**Kick-off: cobot palletizing station**

Small food and household-goods factories stack cartons by hand at the end of the line. They want to order a cobot palletizing station from a catalogue, set it down between two pallets and run it the same week. We plan 300 a year.

**Work**
- Payload is 30 kg at the arm's flange, gripper included. Cartons weigh up to 20 kg.
- The reference carton is 354 × 265 × 255 mm and may arrive lengthwise or crosswise. The customer's line delivers at about 565 mm; our infeed takes over there.
- Two pallets, 1,200 × 1,200 × 150 mm, are stacked to 2.4 m including the pallet, over their whole area.
- Six cartons a minute.

**Site**
- Machine, infeed and pallets fit on 3.5 × 4.0 m of floor.
- Station and infeed together weigh no more than 500 kg. The station travels on truck forks up to 140 × 60 mm, set at 800 mm centres.
- Supply is 230 V single phase, 16 A, 3.5 kW at most, and 6 bar air.
- IP54: dusty halls, wiped down.
- With the arm parked, fitters reach every joint from the floor, none higher than 1.5 m.

**Safety and interfaces**
- Stop functions to ISO 13849-1 category 3, with an input for the customer's guard.
- Loss of mains or air must drop neither arm nor carton.
- The tool flange is ISO 9409-1-50-4-M6, so that customers can fit their own grippers.

**Money**
Factory cost is to stay under 16,000 euros. We are a machine builder with sheet-metal, turning and milling shops. We have no foundry, and tooling for the whole product may cost 60,000 euros.

# The design

**What the far corner of the pallet asks**

The pallets stand either side of a 750 mm wide plinth, and the arm's base axis lies 535 mm behind their front edge. A reference carton flush with the far corner then has its centre 1,524 mm from that axis. The wrist works 403 mm above the carton's top: gripper, stem and last joint. For a 2.4 m stack it must stand at 2,803 mm.

I choose links of 1,040 and 860 mm, 1,900 mm in all. The wrist steps 140 mm forward and 112 mm sideways, so at that corner the links span 1,380 mm horizontally. They can then rise √(1,900² − 1,380²) = 1,306 mm above the shoulder, which must be at 1,497 mm or higher, with the arm dead straight.

**Why the arm rides on a lift**

A fixed shoulder at 1.5 m leaves nothing for the approach from above. A fixed one at 1.8 m reaches everything, but breaks the 1.5 m service limit. So the shoulder moves from 1,203 to 1,803 mm, a stroke of 600 mm. At the top the far corner can be stacked to about 2.7 m; parked, the shoulder housing's top is at 1.32 m.

A carriage on a tall mast would stand in the arm's way as it turns. Instead the whole column rises: a 190 × 190 × 5 mm steel tube with the arm on its head, guided below the cabinet's deck. It leaves the arm its full ±180°, less what the axis stops will take.

Arm, gripper, carton and column come to about 140 kg, or 1.4 kN. The 25 × 10 ball screw needs 1,400 × 0.010 / 2π = 2.2 N·m to hold that. A 750 W servo drives it through a 2:1 belt and is rated for 2.7 kN at the column. A ball screw runs back under load, so a 10 N·m spring-applied brake sits on the screw itself and holds if the belt breaks.

Four carriages on two size 25 rails take the moment. At the shoulder's 1,500 N·m peak each sees 1,500 / 0.196 / 2 = 3.8 kN, against 26.5 kN rated. The lift runs at 100 mm/s, which is slow, but it can be set once per layer while the arm alone does the cycle. The moves planned so far still shift it every time.

**Holding it to the floor**

The station weighs 350 kg by budget. With a 22 kg carton its weight resists tipping sideways with 372 × 9.81 × 0.375 = 1,370 N·m, less than the arm's peak. Ballast for a safety factor of 1.5 would add about 240 kg and break the mass limit, so the station is anchored. A 2,800 mm beam behind the pallets locates them, and its end feet take floor anchors 1,438 mm from the centreline. At that safety factor one anchor must hold (2,250 − 1,370) / 1.81, or about 490 N. Two pads on the plinth's front take site brackets.

The plinth is folded from 4 mm steel, with a 12 mm floor plate under the mast and two fork pockets, 152 × 72 mm clear, at 800 mm centres. The cabinet opens into it, and in front of the floor plate and behind it the plinth is open to the floor. Two 2 mm cross walls, 134 mm high, therefore stand on the floor plate and reach the plinth's top.

**Torque at each axis**

With the arm level, the tool axis is 2.04 m from the shoulder. The payload asks 30 × 9.81 × 2.04 = 600 N·m, and the links add about 400 by estimate.

| Axis | Needs, about | Rated / peak, N·m |
|---|---|---|
| Base | 680 N·m turns an estimated 190 kg·m² at 3.6 rad/s² | 680 / 1,400 |
| Shoulder | 1,000 N·m, level | 1,050 / 1,500 |
| Elbow | 410 N·m, level | 480 / 840 |
| First wrist | 41 N·m from the payload, 140 mm off its axis | 87 / 200 |

The other two wrists repeat the first. Cartons must be carried plumb: with the gripper level, a 22 kg carton alone would ask 22 × 9.81 × 0.53 = 114 N·m of a wrist. The shoulder's strain wave set, size 50 at 160:1, is loaded above its rating for endless running, but within its repeated peak. Even the pallet's far corner doesn't need the level, outstretched arm, but the set's life stays open: it has to be worked out from the cycle's mean torque and speed, and if it falls short the joint needs a larger set.

A closed reducer brings its own housing. The bare component set is 170 mm across and goes into a hollow of about 174 mm, so the barrel stays at 184 mm. Each joint gets a crossed roller bearing, a frameless motor and a spring-applied brake, built on the bench as one cartridge. Base and shoulder share their reducer size and bearing, and the three wrists are alike, which keeps the number of different parts down for the cost aim.

**Links and castings within the tooling budget**

Cast links a metre long would need large patterns and cores. I use sawn 6061 tubes instead, 114.3 × 6 and 90 × 5 mm, bonded and screwed into turned fittings. Welding would soften the T6 temper at the most loaded section. With I = 3.0 × 10⁶ mm⁴, the payload bends the upper tube by at most about 1.3 mm at the elbow.

The housings must be hollow T-shapes, so they are sand cast in A356 and milled from three sides. Three outside shapes serve all seven. Their caps have no undercuts and add up to 2,100 a year in three sizes, so simple gravity dies are worth having. They ask for 1.5° of draft. Round joint parts are turned in two chuckings and drilled. Cabinet, plinth and infeed are laser-cut, folded or sawn steel, welded and powder coated. Faces for the rails and the arm's foot are ground after welding.

**Keeping hoses away from the cartons**

A hose pack outside the arm would catch on the stack. Power, bus and air run through an energy chain beside the column, up inside it, and through steel tubes in the middle of the joints; only air and the gripper's leads pass the last one. The large tubes have a 26 mm bore for lines of 8.5, 5 and 6 mm. One plug under the foot connects the arm.

**Holding a carton without air**

Forty-eight bellows cups of 34 N give 1,632 N against 216 N for a 22 kg carton. They sit on two extruded profiles, each with its own ejector. One profile alone still gives 816 N. The supply valves keep their state without current, and non-return valves keep the vacuum without air.

**Squaring the carton for the pick**

The infeed has 17 driven rollers. A folded wall and a slotted funnel guide leave 5 mm beside the carton. The slots give 95 mm of travel, enough to change from a 265 to a 354 mm lane.

**Supply and stopping**

A 3 kW supply feeds the arm at 48 V. The safety controller reads stop button and guard on two channels. After the axes have braked, it opens two DC contactors in series, the mains contactor, the drives' safe torque off and the brake feeds.

**Assembly and service**

The mast, with screw and servo, is bolted to the plinth. The column comes down over the screw, then the cabinet over the column. The arm is built outward from its foot. A rear hatch gives access to the belt. The cabinet door opens only when the left pallet is away; I accept that to keep the pallets close.

**Check against the brief**

The axis stops, air reservoir and battery asked for below aren't in the model that follows yet. All three hold up its release, because people could be hurt.

- Payload 30 kg: not shown. On static torque with the gripper plumb, no more than about 5 % is in hand at the shoulder, and that rests on the links' estimated masses, so they must be weighed, and lightened if they ask more than 450 N·m. Carton 20 kg: met; with the 8 kg gripper at the far corner it asks 28 × 9.81 × 1.52 = 418 N·m, and with the links' 400 at most about 820 of 1,050.
- Stack 2.4 m over the whole pallet: met for reach, about 2.7 m at the far corner; the arm's paths past a full second stack are to be tested.
- Both carton directions: met once the guide is set for the one in use, which takes 89 of its 95 mm. Infeed height: met, rollers at 567 mm on levelling feet.
- Six a minute: to be tested. The planned moves take 6.7 s, plus 1 s for the lift's longer way back, without gripping and release. The test runs with the arm's power capped as below.
- Floor: met, 3.15 × 3.49 m.
- Mass: not shown. The budget is 425 kg, infeed included, but my group estimates add up to about 485 kg, which leaves 15 kg for the parts still to be added. Those have to be sized, anything over 500 kg taken out of plinth and mast, and the first one weighed with them.
- Forks: met, 152 × 72 mm pockets for 140 × 60 mm. Joint height: met, 1.32 m with the lift down and the upper arm parked level.
- 3.5 kW: to be tested. With the arm at its supply's 3.0 kW, lift 0.14, infeed 0.12 and controls 0.24 kW would use it all before losses, so the controller caps the arm at 2.5 kW. That makes 3.0 kW, or 3.0 / 0.9 = 3.3 kW from the mains at an estimated efficiency of 90 %. The arm's boards and brakes, fused for 0.19 kW, come on top and could take it just past 3.5 kW, so the cap has to come down by what they draw.
- 6 bar air: laid out for it, with the regulator at 5.5 bar. Whether the ejectors still get their 4 bar at 130 l/min depends on the loss in the 6 mm hose, which has to be worked out.
- IP54: to be tested. The joints, the door and the hatch are sealed. Under the cabinet, the floor plate's 12 mm and the cross walls' 134 mm fill the 146 mm below the plinth's top, and the seams round walls and floor plate are closed all the way.
- Category 3: laid out for it, to be validated.
- Loss of mains or air: not met yet for the carton. Brakes and valves hold, the shoulder's brake with 10 × 160 = 1,600 N·m against 1,000; how long the vacuum lasts on porous card is to be tested. Card leaks, so when the air line fails, a reservoir behind a check valve must feed the ejectors until the arm has set the carton down. A power cut can stop the compressor too, so a battery, which the main switch also cuts off, must keep arm and controls going for that move. The reservoir's volume follows from the test, the battery's size has to be worked out from the power and length of that move, and the weight of both comes on top of the 485 kg.
- Tool flange: met for threads, recess, pin and outside. The flange is 80 mm across, which would keep out a gripper that centres on the standard's 63 mm, so its last 8 mm are turned down to that.
- Factory cost and tooling: not costed; both sums are due before release, against 16,000 and 60,000 euros. Shared joint sizes, tube links and sand castings serve them.

Other weak spots: the rotary axes have only software limits, and the base bearing's static safety is an estimated 2.1 at peak moment, which its maker has yet to confirm as enough for emergency stops. An axis that overruns can swing the arm at someone, so base, shoulder and elbow need mechanical stops; their places, and what they cost of the base's ±180°, have to be worked out.

design.py (build123d, millimetres) builds the pieces and their assembly, and ends with product, the parts list, where each made piece names the folder of its shop programs. Its other words: bodies: what moves as one, the first standing still; joins: how the copies of a body hold; joints: a tree, each at 0 in the pose drawn; stops: copies that meet at the end of a range; couples: gears, screws, belts and cables; cables: drawn only; order: each copy with the way it comes from, and how far; show: about six seconds of the product at work; yearly: how many are made in a year; spec: the ratings, loads, sizes and flows of such a product; drives: what moves each axis; tools: tool points with their payload. Part 1 of 6:

FILE: design.py
"""Cobot palletizing station: a six-axis arm on a lifting column, with its cabinet, plinth, suction gripper and feed conveyor."""
from collections import defaultdict
from math import acos, atan2, cos, degrees, hypot, radians, sin, tan
from types import SimpleNamespace as Sizes

from build123d import *


# ---------------------------------------------------------------- fasteners
PITCH = {3: 0.5, 4: 0.7, 5: 0.8, 6: 1, 8: 1.25, 10: 1.5, 12: 1.75, 16: 2}
CLEAR = {3: 3.4, 4: 4.5, 5: 5.5, 6: 6.6, 8: 9, 10: 11, 12: 13.5}
HEAD = {3: 5.5, 4: 7, 5: 8.5, 6: 10, 8: 13, 10: 16, 12: 18}  # ISO 4762
HEAD_BORE = {3: 6, 4: 7.5, 5: 9.5, 6: 11, 8: 14, 10: 17, 12: 20}
KEY = {3: 2.5, 4: 3, 5: 4, 6: 5, 8: 6, 10: 8, 12: 10}
FLAT_KEY = {3: 2, 4: 2.5, 5: 3, 6: 4}  # ISO 10642 and ISO 7380
SUNK = 0.4  # countersunk heads lie this far under a curved face
PLAY = 0.04  # on the diameter of a spigot in a turned seat
EASY = 0.1  # and in a milled one
BOND = 0.06  # on the diameter of a bonded seat
CLOCK = 0.2  # on the diameter of a dowel that only clocks a piece, whose screws carry the torque
GROUND = 0.5  # comes off a welded plate's face
JOURNAL = 0.016  # over a ball bearing's bore, m5
SLIDE = 0.02  # under a ball bearing's bore, where it is pushed on by hand

# ---------------------------------------------------------------- arm
UPPER_ARM, FOREARM = 1040, 860  # axis to axis
SWING, RAISE, HANG = 18.5, 29, 2.7
JOINT_GAP = 1
REGISTER = 3  # depth of the centring recesses
GASKET, GASKET_SHEET = 0.8, 1  # squeezed and free
O_CORD, O_DEPTH, PORT_RING = 1.5, 1.15, 5  # O-rings: cord, depth of their seats, bore at an air port
CAP_SCREW_ANGLE = 37

# Motor, brake, encoders and board: one set for base and elbow, the same with a wider motor for the shoulder, and one for the wrist
LARGE = Sizes(name="Large", frame="Large", case=130, stator=115, stator_bore=87, rotor_bore=72, winding=6.5, bearing=(45, 58, 7), seat=43, tight=0.055, lead=8.5, notch=10,
              bore=32, tube=(30, 26), tube_bearing=(30, 37, 4), tube_seal=4, brake=(96, 16), brake_pcd=86, post_pcd=122.5, screw=4, post=21, ring=56, board=130, board_flat=52,
              plugs={"power rim": (36, -20), "bus rim": (42, 18), "power hub": (2, -36), "bus hub": (2, 27), "motor": (-53, 0), "brake": (-48, -31), "encoder": (-22, -52), "wrist outlet": (23, -44)},
              sockets={"power rim": "Large power", "power hub": "Large power", "motor": "Large motor", "wrist outlet": "Small power"})
HEAVY = Sizes(**vars(LARGE) | dict(frame="Shoulder", case=154, stator=140, stator_bore=108, rotor_bore=90, winding=7.5))
SMALL = Sizes(name="Small", frame="Small", case=82, stator=70, stator_bore=50, rotor_bore=40, winding=5, bearing=(30, 42, 7), seat=28, tight=0.045, lead=4.5, notch=6,
              bore=17, tube=(15, 13), tube_bearing=(15, 21, 4), tube_seal=3, brake=(64, 13), brake_pcd=56, post_pcd=76, screw=3, post=18, ring=38, board=82, board_flat=30,
              plugs={"power rim": (22, -14), "bus rim": (21, 15), "power hub": (1.8, -21), "bus hub": (2, 19), "motor": (-34, 0), "brake": (-29, -19), "encoder": (-8, -33), "tool": (9, -32)},
              sockets={"power rim": "Small power", "power hub": "Small power", "motor": "Small motor"})
FRONT_WALL, REAR_PLATE, REAR_SPIGOT, REAR_HUB, SPRING_GAP, BOARD, BOARD_SPACER = 11, 3.5, 2.5, 6.5, 0.6, 1.6, 4
HEAT_SINK = Sizes(length=44, leg=(-60, -48.5, 20), face=(-46, -29.5), screws=(-54, 10), pad=(1, 1.25))  # under the large board's bridge; its pad squeezed and free
# Molex two-row connectors: pitch, the socket's width, height and length beyond its pins, the heights of the plug and of its lead, and the holes for pins and pegs
MEGA_FIT = Sizes(pitch=5.7, w=12.5, h=15, ends=6.4, top=34.5, lead=28, d=LARGE.lead, hole=1.8, peg=(2.48, -5.62), pegs=(1,))
MICRO_FIT = Sizes(pitch=3, w=7.4, h=10, ends=6.6, top=25, lead=21, d=SMALL.lead, hole=1.02, peg=(3, -2.44), pegs=(-1, 1))
CONNECTORS = {"Large motor": (MEGA_FIT, 6), "Large power": (MEGA_FIT, 4), "Small motor": (MICRO_FIT, 6), "Small power": (MICRO_FIT, 3)}
TURNED = {"motor": 270, "power rim": 270, "brake": 90}

# Housings: a barrel (d) from its mouth past the branch's axis (front) to the cap's face (back), with a cable bulge opposite the branch
SHOULDER = Sizes(name="Shoulder", d=184, wall=5, front=100, back=125, branch=115, bulge=28, step=26, cap=26, edge=10, ribs=(6, 12, 6, 4, -5), cap_screw=4,
                 socket=(174, 22), radial=(12, 6, 12), drive=HEAVY, stack=35,
                 # strain wave set 50 and its crossed roller bearing
                 nose=14, bearing=(80, 124, 165, 22), pilot=165, cup=26, spline=(170, 22), teeth=127, cup_bore=133, pcd=150, screw=(8, 90, 8.5), cartridge=(6, 70, 11, 9), pin=(6, 16), flange=24,
                 hub=115, seal=(130, 10), out_pcd=97, out_screw=(12, 8, 45), washer=16, boss=(40, 8, 7.5), boss_pcd=60, boss_screw=(12, 35, 20), boss_pin=(8, 20, 68), way=70)
ELBOW = Sizes(name="Elbow", d=156, wall=5, front=86, back=112, branch=94, bulge=22, step=24, cap=24, edge=9, ribs=(6, 10, 5, 4, -5), cap_screw=4,
              socket=(146, 15), radial=(8, 5, 12), drive=LARGE, stack=25,
              # strain wave set 40 and its crossed roller bearing
              nose=12, bearing=(64, 98, 135, 18), pilot=130, cup=20, spline=(135, 17), teeth=102, cup_bore=106, pcd=120, screw=(6, 70, 7), cartridge=(5, 60, 5.5, 15), pin=(6, 16), flange=18,
              hub=92, seal=(104, 8), out_pcd=79, out_screw=(12, 6, 40), washer=12, boss=(34, 8, 6.5), boss_pcd=50, boss_screw=(10, 30, 17), boss_pin=(6, 16, 54), way=56)
WRIST = Sizes(name="Wrist", d=96, wall=3.5, front=78, back=76, branch=61, bulge=16, step=14, cap=20, edge=5, ribs=(5, 6, 3, 2, 0), cap_screw=3,
              socket=(88, 12), radial=(8, 4, 10), drive=SMALL, stack=18,
              # strain wave set 25 and its crossed roller bearing
              nose=9, bearing=(40, 60, 85, 13), pilot=82, cup=17, spline=(85, 10), teeth=64, cup_bore=67, pcd=75, screw=(4, 50, 5), cartridge=(4, 45, 4.5, 15), pin=(4, 10), flange=14,
              hub=56, seal=(64, 6), out_pcd=49, out_screw=(8, 4, 25), boss=(20, 5, 4), boss_pcd=30, boss_screw=(6, 25, 10.5), boss_pin=(3, 12, 34), way=0)
BASE = Sizes(**vars(SHOULDER) | dict(drive=LARGE, stack=50))
SPLINE_SCREWS, CARTRIDGE_SCREWS, BOSS_SCREWS, BOSS_PINS, SPLINE_SPIGOT, PIN_ANGLE = 12, 3, 8, 4, 2, 75
for j in (BASE, SHOULDER, ELBOW, WRIST):  # heights over the housing's mouth
    j.rim = j.front + j.back - j.cap - GASKET
    j.bearing_end = j.nose + j.bearing[3]
    j.boss_face = j.bearing_end - j.boss[1]
    j.motor = j.bearing_end + j.cup + j.spline[1]
    j.stack_start = FRONT_WALL + 1 + j.drive.winding  # this and the next are from the motor housing's face
    j.case_length = j.stack_start + j.stack + j.drive.winding + 0.5 + REAR_SPIGOT
    j.plate = j.motor + j.case_length
    j.ring = j.plate + REAR_PLATE + j.drive.brake[1] + 0.5
    j.reader = j.plate + REAR_PLATE + j.drive.post
    j.board = j.reader + BOARD + BOARD_SPACER
    j.proud = JOINT_GAP + (REGISTER if j.way else j.socket[1])  # of the output flange, beyond the mouth
RING_HEIGHT = 3.5

UPPER_TUBE, FORE_TUBE = (114.3, 6), (90, 5)  # diameter and wall
# Tube fittings: the housing they sit in, their tube, collar diameter, length, the tube's depth in them, flare radius, screws
ROOT_FITTING = Sizes(joint=SHOULDER, tube=UPPER_TUBE, collar=134, length=50, depth=40, flare=22, screw=(5, 16))
KNEE_FITTING = Sizes(joint=ELBOW, tube=UPPER_TUBE, collar=128, length=42, depth=34, flare=14, screw=(5, 12))
FORE_FITTING = Sizes(joint=ELBOW, tube=FORE_TUBE, collar=101, length=42, depth=32, flare=20, screw=(5, 12))
WRIST_FITTING = Sizes(joint=WRIST, tube=FORE_TUBE, collar=99, length=50, depth=42, flare=0, screw=(4, 10))
TUBE_SCREWS, TUBE_SCREW_IN, TUBE_GROUND, TUBE_BOND = 4, 10, 0.8, 0.15  # the last two on the diameter of a tube's ends

FOOT = Sizes(side=190, flange=33, height=109, bolts=78, box=(116, 107, 68), lug=(60, 100, 56), way=40, drop=(16, 84), pins=(8, 20, 80), seal=(179, 3))
BASE_SOCKET = Sizes(side=52, t=3, pcd=56, d=40, length=40, spigot=10, plug=(46, 22, 65), opening=(36, 89))  # under the foot
CONNECTOR_X, CONNECTOR_Z, CONNECTOR_PLATE, CONNECTOR_SCREWS = 22, 36, 3, (51, 25)
TOOL_FLANGE = Sizes(d=80, end=(63, 8), length=25, pcd=50, recess=(31.5, 6), pin=6, way=20)  # ISO 9409-1-50-4-M6

# ---------------------------------------------------------------- gripper
STEM = Sizes(d=35, wall=5, head=(63, 21), length=196, foot=(90, 8), pcd=70, necks=(12, 8), spigot=3, duct=(31, 4, 2.5), groove=(9, 2), riser=155, access=7, lead=(7, 5.5, 5))
ADAPTER = Sizes(x=220, y=220, t=10, screws=(30, 98, 90))
PROFILE = Sizes(w=130, h=45, length=306, gap=6, floor=6, roof=6, side=4, port=(58, 15.5), cap=6)
CUP_ROWS, CUP_PITCH, CUP_D, CUP_HEIGHT, CUP_THREAD = (3, 8), (44, 39), 36, 48, (9.7, 0.907)  # G1/8
CLAMP = Sizes(w=22, length=130, t=6, screws=45)
EJECTOR = Sizes(w=86, h=24, nose=20, screws=(30, 130), exhaust=18)

# ---------------------------------------------------------------- plinth and lift
PLINTH = Sizes(half=375, front=-242, rear=1203, h=150, t=4, floor=12, floor_y=(170, 690), walls=(178, 670), wall_t=2, opening=(190, 190, 656), forks=(60, 860), fork=(160, 80, 4), fork_z=85, sensor=(600, 128))
PAD = Sizes(side=80, t=10, x=340, holes=22)
LOCATOR = Sizes(tube=(60, 80, 3), z=105, half=1400, toe=58, t=5, lip=90, screws=(50, 72), gap=2.5)  # the beam behind the pallets
LIFT_Y, STROKE = 535, (-285, 315)  # at its lowest, the arm's foot stays a finger's room over the deck
COLUMN = Sizes(side=190, wall=5, bottom=453, top=1263, head=15 - GROUND, base=12, outlet=(30, 45, 590))
CHAIN = Sizes(r=55, fixed=560, moving=520, bosses=24, drop=40, inside=(32, 12), band=14, low=230)  # energy chain beside the column: heights of its two ends and of its loop
SADDLE = Sizes(half=165, z=(335, 607), t=12 - GROUND)
RAIL = Sizes(x=132, w=23, h=22, z=40, length=900, pitch=60, stand=40, pins=(60, 450, 840))  # size 25 profile rail
BLOCK = Sizes(w=48, length=84, holes=17.5, z=(377, 573))
MAST = Sizes(half=165, t=15 - GROUND, top=944, foot=(186, 200, 650, 20), gusset=(100, 6, 165, 45), bolts=[(140, 230), (140, 330), (55, 230), (55, 625)], sensors=(70, 910), window=(-47, 168, 96, 82))
BALL_SCREW = Sizes(d=25, lead=10, end=17, journal=20, z=(33.5, 79, 143, 853), nut=(40, 85), flange=(62, 12), pcd=51)
SUPPORT = Sizes(d=57, length=52, flange=(68, 22), pcd=70, sleeve=30, nut=10, z=119, plate=15, posts=(35, 58))  # FK20 bearing unit
LIFT_BELT = Sizes(pulleys=(75.2, 37.1), z=36, w=15, t=3)  # HTD 5M on 48 and 24 teeth
LIFT_BRAKE = Sizes(brake=LARGE.brake, brake_pcd=LARGE.brake_pcd, screw=LARGE.screw, seat=23, z=78)  # on the screw itself
END_WASHER = Sizes(d=28, t=3, gap=0.5)  # clamps the hubs on a shaft
SERVO = Sizes(x=142, side=80, length=180, pilot=70, shaft=19, pcd=90, z=72, plate=8, posts=(30, 54), tip=40, collar=5)  # 750 W
BUFFER = Sizes(d=30, x=60)

# ---------------------------------------------------------------- cabinet
CABINET = Sizes(half=198, t=2, front=-237, rear=686, bevel=20, waist=917, slope=48, top=1200, back=150, deck=950, knee=90, foot=26, foot_y=(-200, 170), bolts=(-140, 110), rear_bolts=146)
DOOR = Sizes(y=(-177, 431), z=(179, 921), gap=2, hinges=(288, 812), locks=(269, 719), lock_y=-124, ribs=(-80, 300), rib=(20, 14, 660))
DOOR_FRAME = Sizes(out=24, reach=12, corner=35, spacer=4, seal=(3, 11, 5.5))  # the hollow seal lies from 3 to 11 inside the opening, and is 5.5 high
HATCH = Sizes(w=210, h=520, z=445, lap=20, screws=(116, 270))  # in the rear, for the lift's belt and the air unit
HINGE = Sizes(leaf=25, length=52, t=4, knuckle=10, screws=(16, 15))
CONSOLE = Sizes(w=348, h=335, t=4, corner=30, low=32, screen=(300, 226), screen_up=38, screws=(158, 100), buttons=-134, button_pitch=52)
GRILLE = Sizes(side=154, t=8, cutout=125, screws=69, front_z=278, side_at=(15, 928))
LAMP_AT, ISOLATOR_Z, PANEL_HOLE = (155, 100), 674, 22.3
SWITCH = Sizes(bezel=6, travel=3, stem=12, head=19, collar=(16, -10, -7))  # 22 mm panel switches
SET_SCREW = (4, 5)  # over the key of the conveyor's pulley
KEYWAYS = {14: (5, 3, 2.3), 17: (5, 3, 2.3), 19: (6, 3.5, 2.8)}  # DIN 6885, by shaft: the key's side, and the depths in shaft and hub
PANEL = Sizes(y=-15, z=515, w=350, h=630, t=2, stand=12, studs=(160, 300), rows=(250, 140), rail=310)
# On the electrical plate: place, width, height and depth
DEVICES = {"Arm supply": (0, -225, 280, 150, 70), "Controller": (-85, -60, 130, 150, 70), "Conveyor inverter": (32, -60, 45, 140, 110), "Lift drive": (115, -60, 60, 160, 150),
           "Braking resistor": (-80, 55, 120, 40, 25), "Mains filter": (80, 55, 110, 50, 45)}
# On its two rails: row, places, width and depth
RAIL_DEVICES = {"Breaker": (0, [-122], 36, 70), "Contactor": (0, [-78], 45, 90), "Terminals": (0, [-25], 50, 45), "Control supply": (0, [40], 60, 115), "IO module": (0, [105], 44, 70),
                "DC breaker": (1, [-125], 27, 70), "DC contactor": (1, [-85, -38], 45, 90), "Fuse terminal": (1, [0], 12, 60), "Safety relay": (1, [45], 68, 110)}
EARTH_AT = (240, 760)  # weld boss on the right side
STRAP_AT, MAST_EARTH, BOND_X = (370, 525, 400), (320, 450), 60  # earth bosses on the door and beside it, on a gusset, and on plinth and conveyor
REAR_FITTINGS = {"mains": (-146, 260), "guard": (146, 285), "sensors": (146, 340), "conveyor": (146, 420), "air": (146, 560)}

# ---------------------------------------------------------------- conveyor, pallets and cartons
CONVEYOR = Sizes(x=-25, y=(1300, 3055), half=260, rail=(40, 80, 3), top=548, leg=60, legs=(1550, 2830), leg_z=52, plate=12, tie=40, tie_z=165, overhang=80, rack=(10, 25), stop=5, guide=(213, 3), guide_heights=(81, 63), sensor=(1420, 595))
LANE = Sizes(left=-177, lead_in=(2955, 3050), play=5, wall=40, kink=1850, nose=2300, post=22, slot=95)  # the walls that line a carton up for the pick
STRAP = Sizes(x=120, w=40, t=4, screws=(20, 40))  # from the conveyor to the locator beam
ROLLER = Sizes(d=50, half=205, count=17, first=1340, pitch=104, z=541.9, axle=12, play=2, tracks=(-199.5, -188.5), root=41, belt=(9.4, 3.3))  # PJ belts with four ribs
TROUGH = Sizes(x=-178, t=2, gap=2, box=(10, 140, 388), screws=(26, 482))  # guards the belts
GEARMOTOR = Sizes(z=425, box=(80, 90, 150), motor=(84, 120, 150), motor_z=465, shaft=14, screws=(32, 24), plate=4)
GUARD = Sizes(y=(2808, 3048), z=(292, 560), depth=90, t=2)
PALLET = Sizes(side=1200, h=150, deck=40, runner=198, middle=174, window=(250, 72, 305))
CARTON = Sizes(length=354, w=265, h=255, gap=1, x=428, y=80)

# ---------------------------------------------------------------- modelling helpers
LOW, HIGH = (Align.CENTER, Align.CENTER, Align.MIN), (Align.CENTER, Align.CENTER, Align.MAX)
X, Y, Z = Vector(1, 0, 0), Vector(0, 1, 0), Vector(0, 0, 1)
SIDES = (-1, 1)


def frame(at, z, x=None):
    return Plane(Vector(at), x_dir=x, z_dir=z).location


def outline(points, plane=Plane.XY):
    """A sketch through corners (u, v), (u, v, radius) or (u, v, -chamfer)."""
    with BuildSketch() as sketch:
        area = sum(p[0] * q[1] - q[0] * p[1] for p, q in zip(points, points[1:] + points[:1]))
        Polygon(*[p[:2] for p in (points if area > 0 else points[::-1])], align=None)
        for u, v, size in (p for p in points if len(p) > 2 and p[2]):
            corner = sketch.vertices().sort_by_distance((u, v, 0))[0]
            fillet(corner, size) if size > 0 else chamfer(corner, -size)
    return plane * sketch.sketch


def section(points):
    """The half section of a round piece, through corners (diameter, z)."""
    return outline([(p[0] / 2, *p[1:]) for p in points], Plane.XZ)


def rectangle(u0, u1, v0, v1, corner=0, plane=Plane.XY):
    return outline([(u0, v0, corner), (u1, v0, corner), (u1, v1, corner), (u0, v1, corner)], plane)


def oval(d, bulge, z):
    """A circle, drawn out toward -x."""
    with BuildSketch(Plane.XY.offset(z)) as sketch:
        with Locations((-bulge / 2, 0)):
            SlotCenterToCenter(bulge, d)
    return sketch.sketch


def block(x0, x1, y0, y1, z0, z1, mode=Mode.ADD):
    with Locations(((x0 + x1) / 2, (y0 + y1) / 2, (z0 + z1) / 2)):
        Box(abs(x1 - x0), abs(y1 - y0), abs(z1 - z0), mode=mode)


def polar(r, angle):
    return r * cos(radians(angle)), r * sin(radians(angle))


def on_face(points, z, up=1):
    """Places on a face that looks up or down."""
    return [frame((x, y, z), Z * up, X) for x, y in points]


def on_circle(pcd, count, z, up=1, start=None):
    start = 180 / count if start is None else start
    return on_face([polar(pcd / 2, start + 360 * k / count) for k in range(count)], z, up)


def on_rim(d, count, z):
    """Places that look outward from a cylinder."""
    ways = [Vector(*polar(1, (k + 0.5) * 360 / count)) for k in range(count)]
    return [frame(way * d / 2 + Z * z, way, Z) for way in ways]


def corners(x, y, at=(0, 0)):
    return [(at[0] + sx * x, at[1] + sy * y) for sx, sy in ((1, 1), (-1, 1), (-1, -1), (1, -1))]


def plain(places, d, depth, bore=None, sink=0, ream=False, through=True):
    """A pattern of drilled holes; bore is a counterbore's diameter and depth, sink a countersink's diameter."""
    return Sizes(places=places, d=d, depth=depth, thread=0, bore=bore, sink=sink, ream=ream, through=through)


def tapped(places, d, thread, through=False, pitch=None):
    pitch = pitch or PITCH[d]
    return Sizes(places=places, d=d, depth=thread if through else thread + 2 * pitch, thread=thread, pitch=pitch, bore=None, sink=0, ream=False, through=through)


def countersunk(places, d, depth, under=SUNK):
    return plain(places, CLEAR[d], depth, sink=2.24 * d + 2 * under)


def drill(*patterns):
    for h in patterns:
        lead, end = 1 if h.sink else 0.1, h.thread or h.depth
        top = [(h.bore[0], lead), (h.bore[0], -h.bore[1]), (h.d, -h.bore[1])] if h.bore else [(h.sink + 2 * lead, lead), (h.d, (h.d - h.sink) / 2)] if h.sink else [(h.d, lead)]
        core = [(h.d - h.pitch, -end), (h.d - h.pitch, -h.depth)] if h.depth > end else []
        tool = Solid.revolve(section([(0, lead), *top, (h.d, -end), *core, (0, -h.depth)]).face(), 360, Axis.Z)
        with Locations(*h.places):
            add(tool, mode=Mode.SUBTRACT)


def threads(*patterns):
    """The tapped holes of a bought piece."""
    return [{"male": False, "d": h.d, "pitch": h.pitch, "from": xyz(p.position), "to": xyz((p * Pos(0, 0, -h.thread)).position)} for h in patterns if h.thread for p in h.places]


def xyz(v):
    return [round(c, 4) for c in v]


def strip(points, t, plane):
    """The section of a bent sheet: its face runs through the points, the metal lies to their left, and the inside radius is t."""
    p = [Vector(*q) for q in points]
    ways = [(b - a).normalized() for a, b in zip(p, p[1:])]
    face, back = [], []
    for q, a, b in zip(p, ways[:1] + ways, ways + ways[-1:]):
        turn = a.cross(b).Z
        r = (0, 0) if abs(turn) < 1e-6 else (2 * t, t) if turn > 0 else (t, 2 * t)
        behind = q + Z.cross(a + b) * (t / (1 + a.dot(b)))
        face.append((q.X, q.Y, r[0]))
        back.append((behind.X, behind.Y, r[1]))
    return outline(face + back[::-1], plane)


def flange(a, b, angle, length, t, cuts=(0, 0)):
    """Folds a flange up from the edge a to b of a sheet that lies to its left on z = 0; cuts shorten its free edge at a and at b."""
    a, b = Vector(*a), Vector(*b)
    along, span = (b - a).normalized(), (b - a).length
    hinge = Axis(a + Z * 2 * t, -along)
    revolve(rectangle(0, span, 0, t, plane=Plane(a, x_dir=along, z_dir=along.cross(Z))), hinge, angle)
    leg = outline([(0, 0), (cuts[0], -length), (span - cuts[1], -length), (span, 0)], Plane(a, x_dir=along, z_dir=Z))
    extrude(leg.rotate(hinge, angle), t)


# ---------------------------------------------------------------- standard parts
def hexagon(across, z):
    return outline([polar(across / 2 / cos(radians(30)), 60 * k) for k in range(6)], Plane.XY.offset(z))


def make_cap_screw(d, length, washer=0):
    with BuildPart() as screw:
        revolve(section([(0, -length), (d, -length, -PITCH[d] / 2), (d, 0), (HEAD[d], 0), (HEAD[d], d, -d / 10), (0, d)]), Axis.Z)
        if washer:
            Cylinder(washer / 2, d / 5, align=LOW)
        extrude(hexagon(KEY[d], d), -0.55 * d, mode=Mode.SUBTRACT)
    return screw.part


def make_flat_screw(d, length):
    with BuildPart() as screw:
        revolve(section([(0, -length), (d, -length, -PITCH[d] / 2), (d, -0.62 * d), (2.24 * d, 0), (0, 0)]), Axis.Z)
        extrude(hexagon(FLAT_KEY[d], 0), -0.4 * d, mode=Mode.SUBTRACT)
    return screw.part


def make_set_screw(d, length):
    with BuildPart() as screw:
        revolve(section([(0, -length), (d, -length, -0.45), (d, 0), (0, 0)]), Axis.Z)
        extrude(hexagon(d / 2, 0), -0.55 * d, mode=Mode.SUBTRACT)
    return screw.part


def make_ring(outside, inside, height, edge=0):
    with BuildPart() as ring:
        revolve(section([(inside, 0), (outside, 0, -edge), (outside, height, -edge), (inside, height)]), Axis.Z)
    return ring.part


def make_nut(across, d, height):
    with BuildPart() as nut:
        extrude(hexagon(across, 0), height)
        drill(plain(on_face([(0, 0)], height), d, height))
    return nut.part


CLINCH_HOLE, RIVET_NUT = 5.4, (7, 1)  # M4 clinch nut; M5 rivet nut's hole and head


def make_clinch_nut():
    return turned(section([(4, -0.9), (CLINCH_HOLE, -0.9), (CLINCH_HOLE, 0), (7.9, 0), (7.9, 2), (4, 2)]))


def make_rivet_nut():
    d, head = RIVET_NUT  # drawn without the collar that setting folds
    return turned(section([(5, -12), (d, -12, -0.3), (d, 0), (10, 0), (10, head), (5.6, head), (5.6, -6.5), (5, -6.5)]))


def make_cord_loop(span, d, cord):
    """An O-ring or a round belt, laid round two centres."""
    with BuildPart() as loop:
        with BuildSketch() as way:
            SlotCenterToCenter(span, d)
        path = way.sketch.wire()
        with BuildSketch(Plane(path @ 0, z_dir=path % 0)) as cut:
            Circle(cord / 2)
        sweep(cut.sketch, path, mode=Mode.REPLACE)
    return loop.part


def make_o_ring():
    with BuildPart() as ring:
        Torus((PORT_RING + O_CORD) / 2, O_CORD / 2)
    return ring.part


def make_pin(d, length):
    with BuildPart() as pin:
        revolve(section([(0, 0), (d, 0, -0.5), (d, length, -0.5), (0, length)]), Axis.Z)
    return pin.part


def key_outline(shaft, length):
    with BuildSketch() as sketch:
        SlotOverall(length, KEYWAYS[shaft][0])
    return sketch.sketch


def key_place(shaft, length, z):
    """On the floor of a keyway that begins at z and looks toward x."""
    return frame((shaft / 2 - KEYWAYS[shaft][1], 0, z + length / 2), X, Z)


def make_key(shaft, length):
    return plate(key_outline(shaft, length), KEYWAYS[shaft][0])


def shaft_keyway(shaft, length, z):
    extrude(key_place(shaft, length, z) * key_outline(shaft, length), shaft, mode=Mode.SUBTRACT)


def keyed_hub(half_section, shaft, patterns=()):
    (w, _, deep), box = KEYWAYS[shaft], half_section.bounding_box()
    with BuildPart() as hub:
        revolve(half_section, Axis.Z)
        block(0, shaft / 2 + deep, -w / 2 - 0.01, w / 2 + 0.01, box.min.Z, box.max.Z, Mode.SUBTRACT)
        drill(*patterns)
    return hub.part


def make_standoff(d, length, stud, deep=8):
    with BuildPart() as post:
        extrude(hexagon(HEAD[d], 0), length)
        Cylinder(d / 2, stud, align=HIGH)
        drill(standoff_hole(d, length, deep))
    return post.part


def standoff_hole(d, length, deep=8):
    return tapped(on_face([(0, 0)], length), d, deep)


# ---------------------------------------------------------------- joint housings and caps
def branch_face(j):
    return frame((j.branch, 0, j.front), X, Z)


def cap_screw_points(j):
    x, y = polar(j.d / 2 - 1.5 * j.cap_screw, CAP_SCREW_ANGLE)
    return corners(x + j.bulge / 2, y, (-j.bulge / 2, 0))


def housing_skin(j, mouth=0, rim=0, branch=0):
    """The outside of a housing; its three faces may stand proud by their machining stock."""
    with BuildPart() as skin:
        extrude(oval(j.d, j.bulge, j.step), j.rim + rim - j.step)
        foot = skin.faces().sort_by(Axis.Z)[0]
        chamfer(foot.edges(), j.bulge + 1, j.step / 4, reference=foot)
        edge = j.edge / 4
        revolve(section([(0, -mouth), (j.d - 1 - 2 * (edge + mouth), -mouth), (j.d - 1, edge), (j.d - 1, j.step * 1.5), (0, j.step * 1.5)]), Axis.Z)
        with Locations(frame((0, 0, j.front), X, Z)):
            Cylinder(j.d / 2 - 0.5, j.branch + branch, align=LOW)
    return skin.part


def housing_room(j, past=1):
    """The hollow of a housing as it is cored, with the cap's bosses left standing."""
    inside, boss = j.d - 2 * j.wall, 1.5 * j.cap_screw - 0.5
    with BuildPart() as room:
        extrude(oval(inside, j.bulge, j.step + j.wall), j.rim + past - j.step - j.wall)
        foot = room.faces().sort_by(Axis.Z)[0]
        chamfer(foot.edges(), j.bulge + 1, j.step / 4, reference=foot)
        revolve(section([(0, j.nose + REGISTER), (inside - 0.6, j.nose + REGISTER, min(3, (inside - j.bearing[2]) / 2 - 0.6)), (inside - 0.6, j.step * 2), (0, j.step * 2)]), Axis.Z)
        with Locations(frame((0, 0, j.front), X, Z)):
            Cylinder(j.socket[0] / 2 - 2, j.branch + past, align=LOW)
        for x, y in cap_screw_points(j):
            with Locations(frame((x, y, j.rim - 5 * j.cap_screw), Z, (0, y, 0))):
                Cylinder(boss, 5 * j.cap_screw + past, align=LOW, mode=Mode.SUBTRACT)
    return room.part


def mouth_bores(j, driving):
    """Diameters in the mouth wall: the outer recess and its depth, the way through, and the inner recess."""
    if driving:
        return j.seal[0], 0, j.seal[0], j.bearing[2] + PLAY
    return j.hub, REGISTER, j.way, j.out_pcd + j.washer + 1


def spline_screw_holes(j):
    return plain(on_circle(j.pcd, SPLINE_SCREWS, 0, -1, 0), CLEAR[j.screw[0]], j.nose, (HEAD_BORE[j.screw[0]], j.screw[2]))


def clocking_pin(j, z, up):
    return on_face([(j.out_pcd / 2, 0)], z, up)


def stack_pin_hole(j, z, depth, through=True):
    """For the dowel that clocks the drive in its housing: blind and tight in the bearing, through and with play in the housing."""
    return plain(on_face([polar(j.pcd / 2, PIN_ANGLE)], z, -1), j.pin[0] + CLOCK * through, depth, ream=True, through=through)


def socket_holes(j):
    return countersunk(on_rim(j.d - 1, j.radial[0], -j.socket[1] / 2), j.radial[1], (j.d - j.socket[0]) / 2 + 0.5)


def spigot_holes(j, z):
    return tapped(on_rim(j.socket[0], j.radial[0], z), j.radial[1], j.radial[2] - 2)


def housing_holes(j, driving):
    """In the mouth, the rim and the branch."""
    mouth = [spline_screw_holes(j), stack_pin_hole(j, 0, j.nose)] if driving else [
        plain(on_circle(j.out_pcd, j.out_screw[0], REGISTER, -1), CLEAR[j.out_screw[1]], j.nose - REGISTER),
        plain(clocking_pin(j, REGISTER, -1), 6, j.nose - REGISTER, ream=True)]
    radial = socket_holes(j)
    radial.places = [branch_face(j) * p for p in radial.places]
    return mouth, [tapped(on_face(cap_screw_points(j), j.rim), j.cap_screw, 2.5 * j.cap_screw)], [radial]


def make_housing(j, driving=True):
    """A driving housing holds a joint's motor and reducer; a driven one is bolted to the output flange of its twin."""
    recess, deep, way, seat = mouth_bores(j, driving)
    with BuildPart() as housing:
        add(housing_skin(j))
        add(housing_room(j), mode=Mode.SUBTRACT)
        bore = [(recess + 1, 0), (recess, 0.5), *([(recess, deep), (way, deep)] if deep else []), (way, j.nose), (seat, j.nose), (seat, j.nose + REGISTER + 0.5)]
        revolve(section([(0, 0), *bore, (0, j.nose + REGISTER + 0.5)]), Axis.Z, mode=Mode.SUBTRACT)
        d, depth = j.socket
        revolve(branch_face(j) * section([(0, 0), (d + 1, 0), (d, -0.5), (d, -depth), (0, -depth)]), Axis((0, 0, j.front), X), mode=Mode.SUBTRACT)
        for patterns in housing_holes(j, driving):
            drill(*patterns)
    return housing.part


CAP_DRAFT = 1.5


def cap_roof(j):
    """The height of the cap's inside."""
    return j.cap - j.ribs[3] - 3.5


def cap_blank(j, stock=0):
    """The cap as it is cast, with stock on its rim."""
    count, pitch, width, deep, first = j.ribs
    lean, wall, roof = tan(radians(CAP_DRAFT)), 4, cap_roof(j)
    with BuildPart() as room:
        extrude(oval(j.d - 2 * wall, j.bulge, 0), roof, taper=CAP_DRAFT)
        fillet(room.faces().sort_by(Axis.Z)[-1].edges(), 3)
        with Locations(*[(x, y, 0) for x, y in cap_screw_points(j)]):
            Cone(1.5 * j.cap_screw - 0.5, 1.5 * j.cap_screw + 0.5, roof, align=LOW, mode=Mode.SUBTRACT)
    with BuildPart() as cap:
        extrude(oval(j.d, j.bulge, 0), j.cap, taper=CAP_DRAFT)
        fillet(cap.faces().sort_by(Axis.Z)[-1].edges(), j.edge)
        add(room.part, mode=Mode.SUBTRACT)
        for x in (first + k * pitch for k in range(count)):
            flank = width / 2 - 4 * deep * lean
            groove = [(x - width / 2, j.cap), (x - flank, j.cap - deep), (x + flank, j.cap - deep), (x + width / 2, j.cap)]
            extrude(outline(groove, Plane.XZ), j.d, both=True, mode=Mode.SUBTRACT)
        if stock:
            extrude(cap.faces().sort_by(Axis.Z)[0], stock, taper=CAP_DRAFT)
    return cap.part


CAP_GRIP = 8  # under the heads of the cap's screws


def cap_holes(j):
    return plain(on_face(cap_screw_points(j), j.cap), CLEAR[j.cap_screw], j.cap, (HEAD_BORE[j.cap_screw], j.cap - CAP_GRIP))


def make_cap(j):
    with BuildPart() as cap:
        add(cap_blank(j))
        drill(cap_holes(j))
    return cap.part


def make_cap_gasket(j):
    with BuildPart() as gasket:
        extrude(oval(j.d - 2, j.bulge, 0), GASKET_SHEET)
        extrude(oval(j.d - 9, j.bulge, 0), GASKET_SHEET, mode=Mode.SUBTRACT)
        with Locations(*cap_screw_points(j)):
            Cylinder(1.5 * j.cap_screw - 1.2, GASKET_SHEET, align=LOW)
        drill(plain(on_face(cap_screw_points(j), GASKET_SHEET), CLEAR[j.cap_screw], GASKET_SHEET))
    return gasket.part


# ---------------------------------------------------------------- turned pieces of a joint
def turned(half_section, patterns=()):
    with BuildPart() as piece:
        revolve(half_section, Axis.Z)
        drill(*patterns)
    return piece.part


def output_flange_section(j):
    tube, hub, pilot, spigot = j.drive.tube[0] + BOND - SLIDE, j.hub - EASY, j.bearing[0] - PLAY, j.boss[0] - PLAY
    front = [(hub, -j.proud, -0.5)] if j.way else [(j.socket[0] - EASY, -j.proud, -0.5), (j.socket[0] - EASY, -JOINT_GAP), (hub, -JOINT_GAP)]
    return section([(j.drive.tube[1], -j.proud, -1 if j.way else -4), *front, (hub, j.nose, -1), (pilot, j.nose), (pilot, j.boss_face, -0.5), (spigot, j.boss_face),
                    (spigot, j.boss_face + 3, -0.3), (tube, j.boss_face + 3, -0.3), (tube, 0), (j.drive.tube[1], 0)])


def boss_pin_places(j, up):
    return on_circle(j.boss_pin[2], BOSS_PINS, j.boss_face, up, 180 / BOSS_SCREWS)


def boss_pin_holes(j, up):
    """The dowels are tight in the flange and slide into the flexspline's boss, which the spigot centres and the screws grip."""
    return plain(boss_pin_places(j, up), j.boss_pin[0] + EASY * (up < 0), j.boss_pin[1] / 2 + 0.5, ream=True, through=False)


def output_flange_holes(j):
    (count, d, _), (boss_d, length, head) = j.out_screw, j.boss_screw
    seat = j.bearing_end + j.boss[2] - length
    patterns = [plain(on_circle(j.boss_pcd, BOSS_SCREWS, -j.proud, -1, 0), CLEAR[boss_d], j.proud + j.boss_face, (head, j.proud + seat)),
                plain(on_circle(j.out_pcd, count, -j.proud, -1), CLEAR[d], j.proud + j.nose, None if j.way else (HEAD_BORE[d], d + 1)), boss_pin_holes(j, 1)]
    return patterns + [plain(clocking_pin(j, -j.proud, -1), 6, 10, ream=True, through=False) if j.way else spigot_holes(j, -JOINT_GAP - j.socket[1] / 2)]


def make_output_flange(j):
    return turned(output_flange_section(j), output_flange_holes(j))


def centre_tube_length(j):
    return j.ring + RING_HEIGHT + 0.5


def centre_tube_section(j):
    d, bore, length = j.drive.tube[0] - SLIDE, j.drive.tube[1], centre_tube_length(j)
    return section([(bore, 0), (d, 0, -0.5), (d, length, -0.5), (bore, length)])


def make_centre_tube(j):
    return turned(centre_tube_section(j))


def cup_housing_section(j):
    """Its lip sits on the output bearing's pilot, and its bore on the circular spline's."""
    lip = j.pilot + PLAY
    return section([(j.cup_bore, 0, -0.5), (lip, 0), (lip, -REGISTER, -0.3), (j.spline[0], -REGISTER, -0.3), (j.spline[0], j.cup, -0.5), (j.cup_bore, j.cup, -0.5)])


def cartridge_places(j, z, up=1):
    return on_circle(j.pcd, CARTRIDGE_SCREWS, z, up, j.cartridge[3])


def stack_holes(j, top, depth):
    """For the screws that hold the drive in its housing, and those that hold it together until then."""
    return [plain(on_circle(j.pcd, SPLINE_SCREWS, top, 1, 0), CLEAR[j.screw[0]], depth), plain(cartridge_places(j, top), CLEAR[j.cartridge[0]], depth)]


def make_cup_housing(j):
    return turned(cup_housing_section(j), stack_holes(j, j.cup, j.cup))


def motor_housing_section(j):
    """The base joint's has a wider flange, which sits in the branch of the shoulder housing."""
    m, (flange_d, flange_t) = j.drive, (j.socket[0] - EASY, j.socket[1]) if j is BASE else (j.spline[0], j.flange)
    return section([(j.cup_bore, 0, -0.3), (flange_d, 0, -0.5), (flange_d, flange_t, -0.5), (m.case, flange_t), (m.case, j.case_length, -0.5),
                    (m.stator + BOND, j.case_length, -0.5), (m.stator + BOND, j.stack_start), (m.stator - 3, j.stack_start), (m.stator - 3, FRONT_WALL),
                    (m.bearing[1], FRONT_WALL, -0.3), (m.bearing[1], FRONT_WALL - m.bearing[2]), (m.bearing[1] - 4, FRONT_WALL - m.bearing[2]),
                    (m.bearing[1] - 4, SPLINE_SPIGOT + 0.3), (j.cup_bore, SPLINE_SPIGOT + 0.3)])


def post_places(m, z):
    return on_circle(m.post_pcd, 4, z)


def plate_screw_places(m, z):
    """The standoffs hold the rear plate, except on the wide motor."""
    return on_circle((m.case + m.stator) / 2, 4, z) if m is HEAVY else post_places(m, z)


def motor_housing_holes(j):
    (d, length, seat), (small, long, sunk, _) = j.screw, j.cartridge
    through = j is BASE
    thread = j.socket[1] if through else seat + length - j.motor + 2 * PITCH[d]
    patterns = [tapped(on_circle(j.pcd, SPLINE_SCREWS, 0, -1, 0), d, thread, through), tapped(cartridge_places(j, 0, -1), small, j.nose + sunk + long - j.motor + 2 * PITCH[small]),
                tapped(plate_screw_places(j.drive, j.case_length), j.drive.screw, 10.5)]
    return patterns + [spigot_holes(j, j.socket[1] / 2)] * through


def make_motor_housing(j):
    return turned(motor_housing_section(j), motor_housing_holes(j))


def shaft_end(j):
    return j.ring - j.motor + 1.5


def rotor_shaft_section(j):
    """Its bore has a seat for a seal in front and a bonded one for the centre tube's bearing behind."""
    m, rear, tip, end = j.drive, j.case_length - REAR_HUB, 2 - j.spline[1], shaft_end(j)
    journal, shoulder, seat, drum = m.bearing[0] + JOURNAL, m.bearing[0] + 4, m.seat + m.tight, m.rotor_bore - BOND
    _, nest, width = m.tube_bearing
    return section([(m.bore, tip + m.tube_seal), (nest, tip + m.tube_seal), (nest, tip, -0.3), (seat, tip, -0.5), (seat, 0), (journal, 0, -0.3), (journal, FRONT_WALL), (shoulder, FRONT_WALL),
                    (shoulder, j.stack_start - 3), (m.rotor_bore + 4, j.stack_start - 3), (m.rotor_bore + 4, j.stack_start), (drum, j.stack_start),
                    (drum, rear - 2, -0.5), (shoulder, rear - 2), (shoulder, rear), (journal, rear), (journal, j.case_length + REAR_PLATE + 2, -0.3),
                    (seat, j.case_length + REAR_PLATE + 2), (seat, end, -0.3), (nest + BOND, end, -0.3), (nest + BOND, end - width), (m.bore + 2, end - width), (m.bore, end - width - 1)])


def rotor_shaft_seats(j):
    """What is ground: diameter, from and to, for the wave generator, the two bearings and the brake."""
    journal, seat, brake = j.drive.bearing[0] + JOURNAL, j.drive.seat + j.drive.tight, j.case_length + REAR_PLATE + 2
    return [(seat, 2 - j.spline[1], 0), (journal, 0, FRONT_WALL), (journal, j.case_length - REAR_HUB, brake), (seat, brake, shaft_end(j))]


def make_rotor_shaft(j):
    return turned(rotor_shaft_section(j))


def rear_plate_section(m):
    seat, hub = m.bearing[2] - REAR_HUB + SPRING_GAP, m.bearing[1] + 7
    return section([(m.bearing[1], -REAR_HUB, -0.3), (hub, -REAR_HUB, -0.3), (hub, -REAR_SPIGOT), (m.stator + BOND - PLAY, -REAR_SPIGOT, -0.3), (m.stator + BOND - PLAY, 0), (m.case, 0),
                    (m.case, REAR_PLATE, -0.5), (m.bearing[1] - 5, REAR_PLATE), (m.bearing[1] - 5, seat), (m.bearing[1], seat)])


HEAT_SINK_SCREWS = [(HEAT_SINK.screws[0], s * HEAT_SINK.screws[1]) for s in SIDES]


def rear_plate_holes(m):
    thick = REAR_PLATE + REAR_SPIGOT
    tapped_at = on_circle(m.brake_pcd, 3, REAR_PLATE) + post_places(m, REAR_PLATE) * (m is HEAVY) + on_face(HEAT_SINK_SCREWS, REAR_PLATE) * (m is not SMALL)
    return [plain(plate_screw_places(m, REAR_PLATE), CLEAR[m.screw], REAR_PLATE), tapped(tapped_at, m.screw, thick, True)]


def lead_way(m, beyond=0):
    """Where the motor's leads pass the rear plate."""
    return polar(m.stator / 2 - 4 + beyond, 115 if m is SMALL else 90)


def lead_notch(m):
    """Open to the rim, so that the lead is laid in with its plug on."""
    with BuildSketch() as notch:
        SlotCenterPoint(lead_way(m, 10), lead_way(m), m.notch)
    return notch.sketch


def make_rear_plate(m):
    with BuildPart() as plate:
        add(turned(rear_plate_section(m), rear_plate_holes(m)))
        extrude(lead_notch(m), REAR_HUB, both=True, mode=Mode.SUBTRACT)
    return plate.part


def heat_sink_outline():
    """A leg on the rear plate, and an arm that reaches over the brake to the board's underside."""
    (back, front, low), (near, far), under = HEAT_SINK.leg, HEAT_SINK.face, LARGE.brake[1] + 1
    top = LARGE.post + BOARD + BOARD_SPACER - HEAT_SINK.pad[0]
    return [(back, 0), (front, 0), (front, under), (far, under), (far, top), (near, top), (front - 0.5, low), (back, low)]


def heat_sink_holes():
    return [countersunk(on_face(HEAT_SINK_SCREWS, HEAT_SINK.leg[2]), LARGE.screw, HEAT_SINK.leg[2], 0)]


def make_heat_sink():
    with BuildPart() as sink:
        extrude(outline(heat_sink_outline(), Plane.XZ), HEAT_SINK.length / 2, both=True)
        drill(*heat_sink_holes())
    return sink.part


def make_gap_pad():
    return plate(rectangle(*HEAT_SINK.face, -HEAT_SINK.length / 2, HEAT_SINK.length / 2), HEAT_SINK.pad[1])


def seal_ring_section():
    j = BASE
    return section([(j.seal[0], 0, -0.5), (j.spline[0], 0, -0.5), (j.spline[0], j.nose + REGISTER, -0.3), (j.bearing[2] + PLAY, j.nose + REGISTER, -0.3), (j.bearing[2] + PLAY, j.nose), (j.seal[0], j.nose)])


def seal_ring_holes():
    return [spline_screw_holes(BASE), stack_pin_hole(BASE, 0, BASE.nose)]


def make_seal_ring():
    return turned(seal_ring_section(), seal_ring_holes())


def board_outline(m):
    """Round, with a flat toward the branch, where the cables pass, and a notch for the motor's leads."""
    with BuildSketch() as sketch:
        Circle(m.board / 2)
        with Locations((m.board_flat + m.board / 2, 0)):
            Rectangle(m.board, m.board, mode=Mode.SUBTRACT)
        Circle(m.tube[0] / 2 + 1, mode=Mode.SUBTRACT)
        add(lead_notch(m), mode=Mode.SUBTRACT)
        with PolarLocations(m.post_pcd / 2, 4, 45):
            Circle(CLEAR[m.screw] / 2 - 0.1, mode=Mode.SUBTRACT)
    return sketch.sketch


def socket_place(m, name):
    """On the board's top; the latch looks toward -y."""
    return Pos(*m.plugs[name], BOARD) * Rot(0, 0, TURNED.get(name, 0))


def make_drive_board(m):
    with BuildPart() as board:
        extrude(board_outline(m), BOARD)
        for name, kind in m.sockets.items():
            series, columns = CONNECTORS[kind]
            (beyond, y), half = series.peg, (columns - 1) * series.pitch / 2
            pins = [(k * series.pitch - half, side * series.pitch / 2) for k in range(columns) for side in SIDES]
            drill(plain([socket_place(m, name) * Pos(at) for at in pins + [(side * (half + beyond), y) for side in series.pegs]], series.hole, BOARD))
    return board.part


# ---------------------------------------------------------------- bought pieces of a joint
def make_encoder_board(m):
    half = HEAT_SINK.length / 2 + 1
    return plate(board_outline(m), BOARD, windows=[rectangle(-m.board, HEAT_SINK.face[1] + 1, -half, half, 2)] * (m is LARGE))


def connector_outline(kind, inset=0, z=0):
    """One corner is cut off, so that the plug goes in one way only."""
    series, columns = CONNECTORS[kind]
    x, y = ((columns - 1) * series.pitch + series.ends) / 2 - inset, series.w / 2 - inset
    return outline([(x, -y), (x, y), (-x, y, -1.5), (-x, -y)], Plane.XY.offset(z))


LATCH = Sizes(w=3, out=0.8, down=3.5)

def make_socket(kind):
    """Its pins are left out."""
    series, _ = CONNECTORS[kind]
    y, z = -series.w / 2, series.h - LATCH.down
    with BuildPart() as socket:
        extrude(connector_outline(kind), series.h)
        extrude(connector_outline(kind, 0.9, 2), series.h, mode=Mode.SUBTRACT)
        extrude(outline([(y, z), (y - LATCH.out, z), (y, series.h - 0.5)], Plane.YZ), LATCH.w / 2, both=True)
    return socket.part


def make_plug(kind):
    """Its hood turns the lead: a motor's toward -x, a supply's toward y."""
    series, _ = CONNECTORS[kind]
    y, z, out = -series.w / 2, series.h - LATCH.down - 0.05, LATCH.out + 0.1
    hook = [(y, series.h + 2), (y - out - 0.8, series.h + 2), (y - out - 0.8, z - 2), (y - out, z - 2), (y - 0.1, z), (y - out, z), (y - out, series.h), (y, series.h)]
    with BuildPart() as plug:
        extrude(connector_outline(kind, 1, 2.1), series.h - 2.1)
        extrude(connector_outline(kind, 0, series.h), series.top - series.h)
        extrude(outline(hook, Plane.YZ), LATCH.w / 2, both=True)
        way = -X if "motor" in kind else Y
        drill(plain([frame(way * 20 + Z * series.lead, way)], series.d + 1.6, 21))
    return plug.part


def bearing_outer_holes(j):
    (d, _, sunk, _), width = j.cartridge, j.bearing[3]
    return [plain(cartridge_places(j, 0, -1), CLEAR[d], width, (HEAD_BORE[d], sunk)), stack_holes(j, width, width)[0], stack_pin_hole(j, 0, j.pin[1] / 2 + 0.5, False)]


def make_bearing_outer(j):
    _, race, outside, width = j.bearing
    step = [(outside, width - REGISTER - 0.3), (j.pilot, width - REGISTER - 0.3)] * (j.pilot < outside)
    return turned(section([(race + 1, 0), (outside, 0, -0.5), *step, (j.pilot, width, -0.5), (race + 1, width), (race + 1, width / 2 + 2), (race + 5, width / 2), (race + 1, width / 2 - 2)]),
                  bearing_outer_holes(j))


def bearing_inner_holes(j):
    return tapped(on_circle(j.out_pcd, j.out_screw[0], 0, -1), j.out_screw[1], j.bearing[3], True)


def make_bearing_inner(j):
    bore, race, _, width = j.bearing
    mid = width / 2
    rollers = [(race - 1, mid - 1.9), (race + 0.9, mid - 1.9), (race + 4.8, mid), (race + 0.9, mid + 1.9), (race - 1, mid + 1.9)]
    return turned(section([(bore, 0, -0.5), (race - 1, 0), *rollers, (race - 1, width), (bore, width, -0.5)]), [bearing_inner_holes(j)])


def make_ball_bearing(bore, outside, width, outer):
    """The balls and their cage are one with the inner ring."""
    mid, side = (bore + outside) / 2, round(width / 4.7, 1)
    top = mid + (outside - bore) / 6
    if outer:
        return turned(section([(mid + 0.1, 0), (outside, 0, -0.3), (outside, width, -0.3), (mid + 0.1, width), (mid + 0.1, width - side + 0.03), (top + 0.06, width - side + 0.03),
                               (top + 0.06, side - 0.03), (mid + 0.1, side - 0.03)]))
    return turned(section([(bore, 0, -0.3), (mid - 1, 0), (mid - 1, side), (top, side), (top, width - side), (mid - 1, width - side), (mid - 1, width), (bore, width, -0.3)]))


def make_circular_spline(j):
    (outside, width), spigot = j.spline, j.cup_bore - PLAY
    return turned(section([(j.teeth + 0.2, -SPLINE_SPIGOT), (spigot, -SPLINE_SPIGOT, -0.3), (spigot, 0), (outside, 0, -0.5), (outside, width, -0.5), (spigot, width),
                           (spigot, width + SPLINE_SPIGOT, -0.3), (j.teeth + 0.2, width + SPLINE_SPIGOT)]), stack_holes(j, width, width))


def flexspline_holes(j):
    return tapped(on_circle(j.boss_pcd, BOSS_SCREWS, j.boss_face, -1, 0), j.boss_screw[0], j.boss[1] + j.boss[2], True)


def make_flexspline(j):
    boss, floor, top = j.bearing[0] - 0.5, j.bearing_end + 1.5, j.bearing_end + j.boss[2]
    return turned(section([(j.boss[0], j.boss_face), (boss, j.boss_face), (boss, floor), (j.teeth, floor, 2), (j.teeth, j.motor), (j.teeth - 2, j.motor),
                           (j.teeth - 2, floor + 1, 1), (boss, floor + 1), (boss, top), (j.boss[0], top)]), [flexspline_holes(j), boss_pin_holes(j, -1)])


def make_wave_generator(j):
    seat, rim, low = j.drive.seat, j.teeth - 2.2, 2 - j.spline[1]
    return turned(section([(seat, low), (seat + 10, low), (seat + 10, low / 2), (0.7 * rim, low / 2), (0.7 * rim, low), (rim, low, -0.5), (rim, 0, -0.5), (seat, 0)]))


def make_stator(j):
    m = j.drive
    coil, inner = m.stator - 6, m.stator_bore + 2
    return turned(section([(m.stator_bore, 0), (inner, 0), (inner, -m.winding, 2), (coil, -m.winding, 2), (coil, 0), (m.stator, 0), (m.stator, j.stack), (coil, j.stack),
                           (coil, j.stack + m.winding, 2), (inner, j.stack + m.winding, 2), (inner, j.stack), (m.stator_bore, j.stack)]))


def make_rotor(j):
    return make_ring(j.drive.stator_bore - 1.2, j.drive.rotor_bore, j.stack)


BRAKE_GRIP = 5


def make_brake_magnet(m):
    (d, h), bore, disc = m.brake, m.seat + 9, m.brake_pcd - m.screw - 6
    with BuildPart() as magnet:
        revolve(section([(bore, 0), (d, 0), (d, h, -0.5), (bore, h), (bore, h - 2), (disc + 1, h - 2), (disc + 1, h - 5.2), (bore, h - 5.2)]), Axis.Z)
        drill(plain(on_circle(m.brake_pcd, 3, h), CLEAR[m.screw], h, (HEAD_BORE[m.screw], h - BRAKE_GRIP)))
        if m is SMALL:
            drill(plain(on_face([lead_way(m)], h), 7, h))
    return magnet.part


def brake_disc_section(m, bore, start):
    h, hub, disc = m.brake[1], m.seat + 7, m.brake_pcd - m.screw - 6
    return section([(bore, start), (hub, start), (hub, h - 5.1), (disc, h - 5.1), (disc, h - 2.1), (hub, h - 2.1), (hub, h + 0.5), (bore, h + 0.5)])


def make_brake_disc(m):
    return turned(brake_disc_section(m, m.seat, 2))


def make_lip_seal(shaft, outside, width):
    wall = min(1.2, (outside - shaft) / 8)
    return turned(section([(outside + 0.2, 0, -0.3), (outside + 0.2, width, -0.3), (outside - 2 * wall, width), (outside - 2 * wall, 1.3 * wall), (shaft + 3 * wall, 1.3 * wall),
                           (shaft + 3 * wall, width - 0.8 * wall), (shaft - 0.5, width - 1.7 * wall), (shaft + 1.3 * wall, 0)]))


def make_shaft_seal(j):
    return make_lip_seal(j.hub - EASY, *j.seal)


def make_tube_seal(m):
    return make_lip_seal(*m.tube_bearing[:2], m.tube_seal)


# ---------------------------------------------------------------- links
def fitting_section(f):
    (spigot, deep), rim, seat, bore = f.joint.socket, f.joint.d - 1, f.tube[0] - TUBE_GROUND + TUBE_BOND, f.tube[0] - 2 * f.tube[1]
    if f.flare:
        shape = [(rim, 0), (rim, 5, -1), (f.collar, 5 + (rim - f.collar) * 0.3, f.flare)]
    else:
        shape = [(f.collar, 0, -1.5)]
    wide = spigot - 2 * f.joint.radial[2] - 4
    inside = [(bore, f.length - f.depth - 3), (wide, -2)] if wide > bore else [(bore, 2), (wide, 0)]
    return section([(wide, -deep, -0.5), (spigot - EASY, -deep, -0.5), (spigot - EASY, 0), *shape, (f.collar, f.length, -1), (seat, f.length, -0.5),
                    (seat, f.length - f.depth), (bore, f.length - f.depth), *inside])


def collar_holes(f):
    return countersunk(on_rim(f.collar, TUBE_SCREWS, f.length - TUBE_SCREW_IN), f.screw[0], (f.collar - f.tube[0] + TUBE_GROUND) / 2 + 0.3)


def fitting_holes(f):
    return [tapped(on_rim(f.joint.socket[0], f.joint.radial[0], -f.joint.socket[1] / 2), f.joint.radial[1], f.joint.radial[2] + 2.2, True), collar_holes(f)]


def make_fitting(f):
    return turned(fitting_section(f), fitting_holes(f))


def tube_start(f):
    return f.joint.branch + f.length - f.depth


def link_tube_holes(length, near, far):
    long = length - tube_start(near) - tube_start(far)
    return [tapped(on_rim(f.tube[0], TUBE_SCREWS, z), f.screw[0], f.tube[1] + 0.3, True) for f, z in ((near, near.depth - TUBE_SCREW_IN), (far, long - far.depth + TUBE_SCREW_IN))]


def link_tube_seats(length, near, far):
    """The two ends, which are ground for their fittings: diameter, from and to."""
    long, d = length - tube_start(near) - tube_start(far), near.tube[0] - TUBE_GROUND
    return [(d, 0, near.depth + 0.5), (d, long - far.depth - 0.5, long)]


def make_link_tube(length, near, far):
    (d, wall), ((end, _, a), (_, b, long)) = near.tube, link_tube_seats(length, near, far)
    return turned(section([(d - 2 * wall, 0), (end, 0), (end, a), (d, a), (d, b), (end, b), (end, long), (d - 2 * wall, long)]), link_tube_holes(length, near, far))


# ---------------------------------------------------------------- arm foot
FOOT_MOUTH = FOOT.height + JOINT_GAP - SHOULDER.motor  # the base joint's zero over the foot's underside
FOOT_FLOOR = FOOT_MOUTH - JOINT_GAP
FOOT_PORT = frame((0, -FOOT.box[1], CONNECTOR_Z), -Y, X)
FOOT_PINS = [(s * FOOT.pins[2], 0) for s in SIDES]
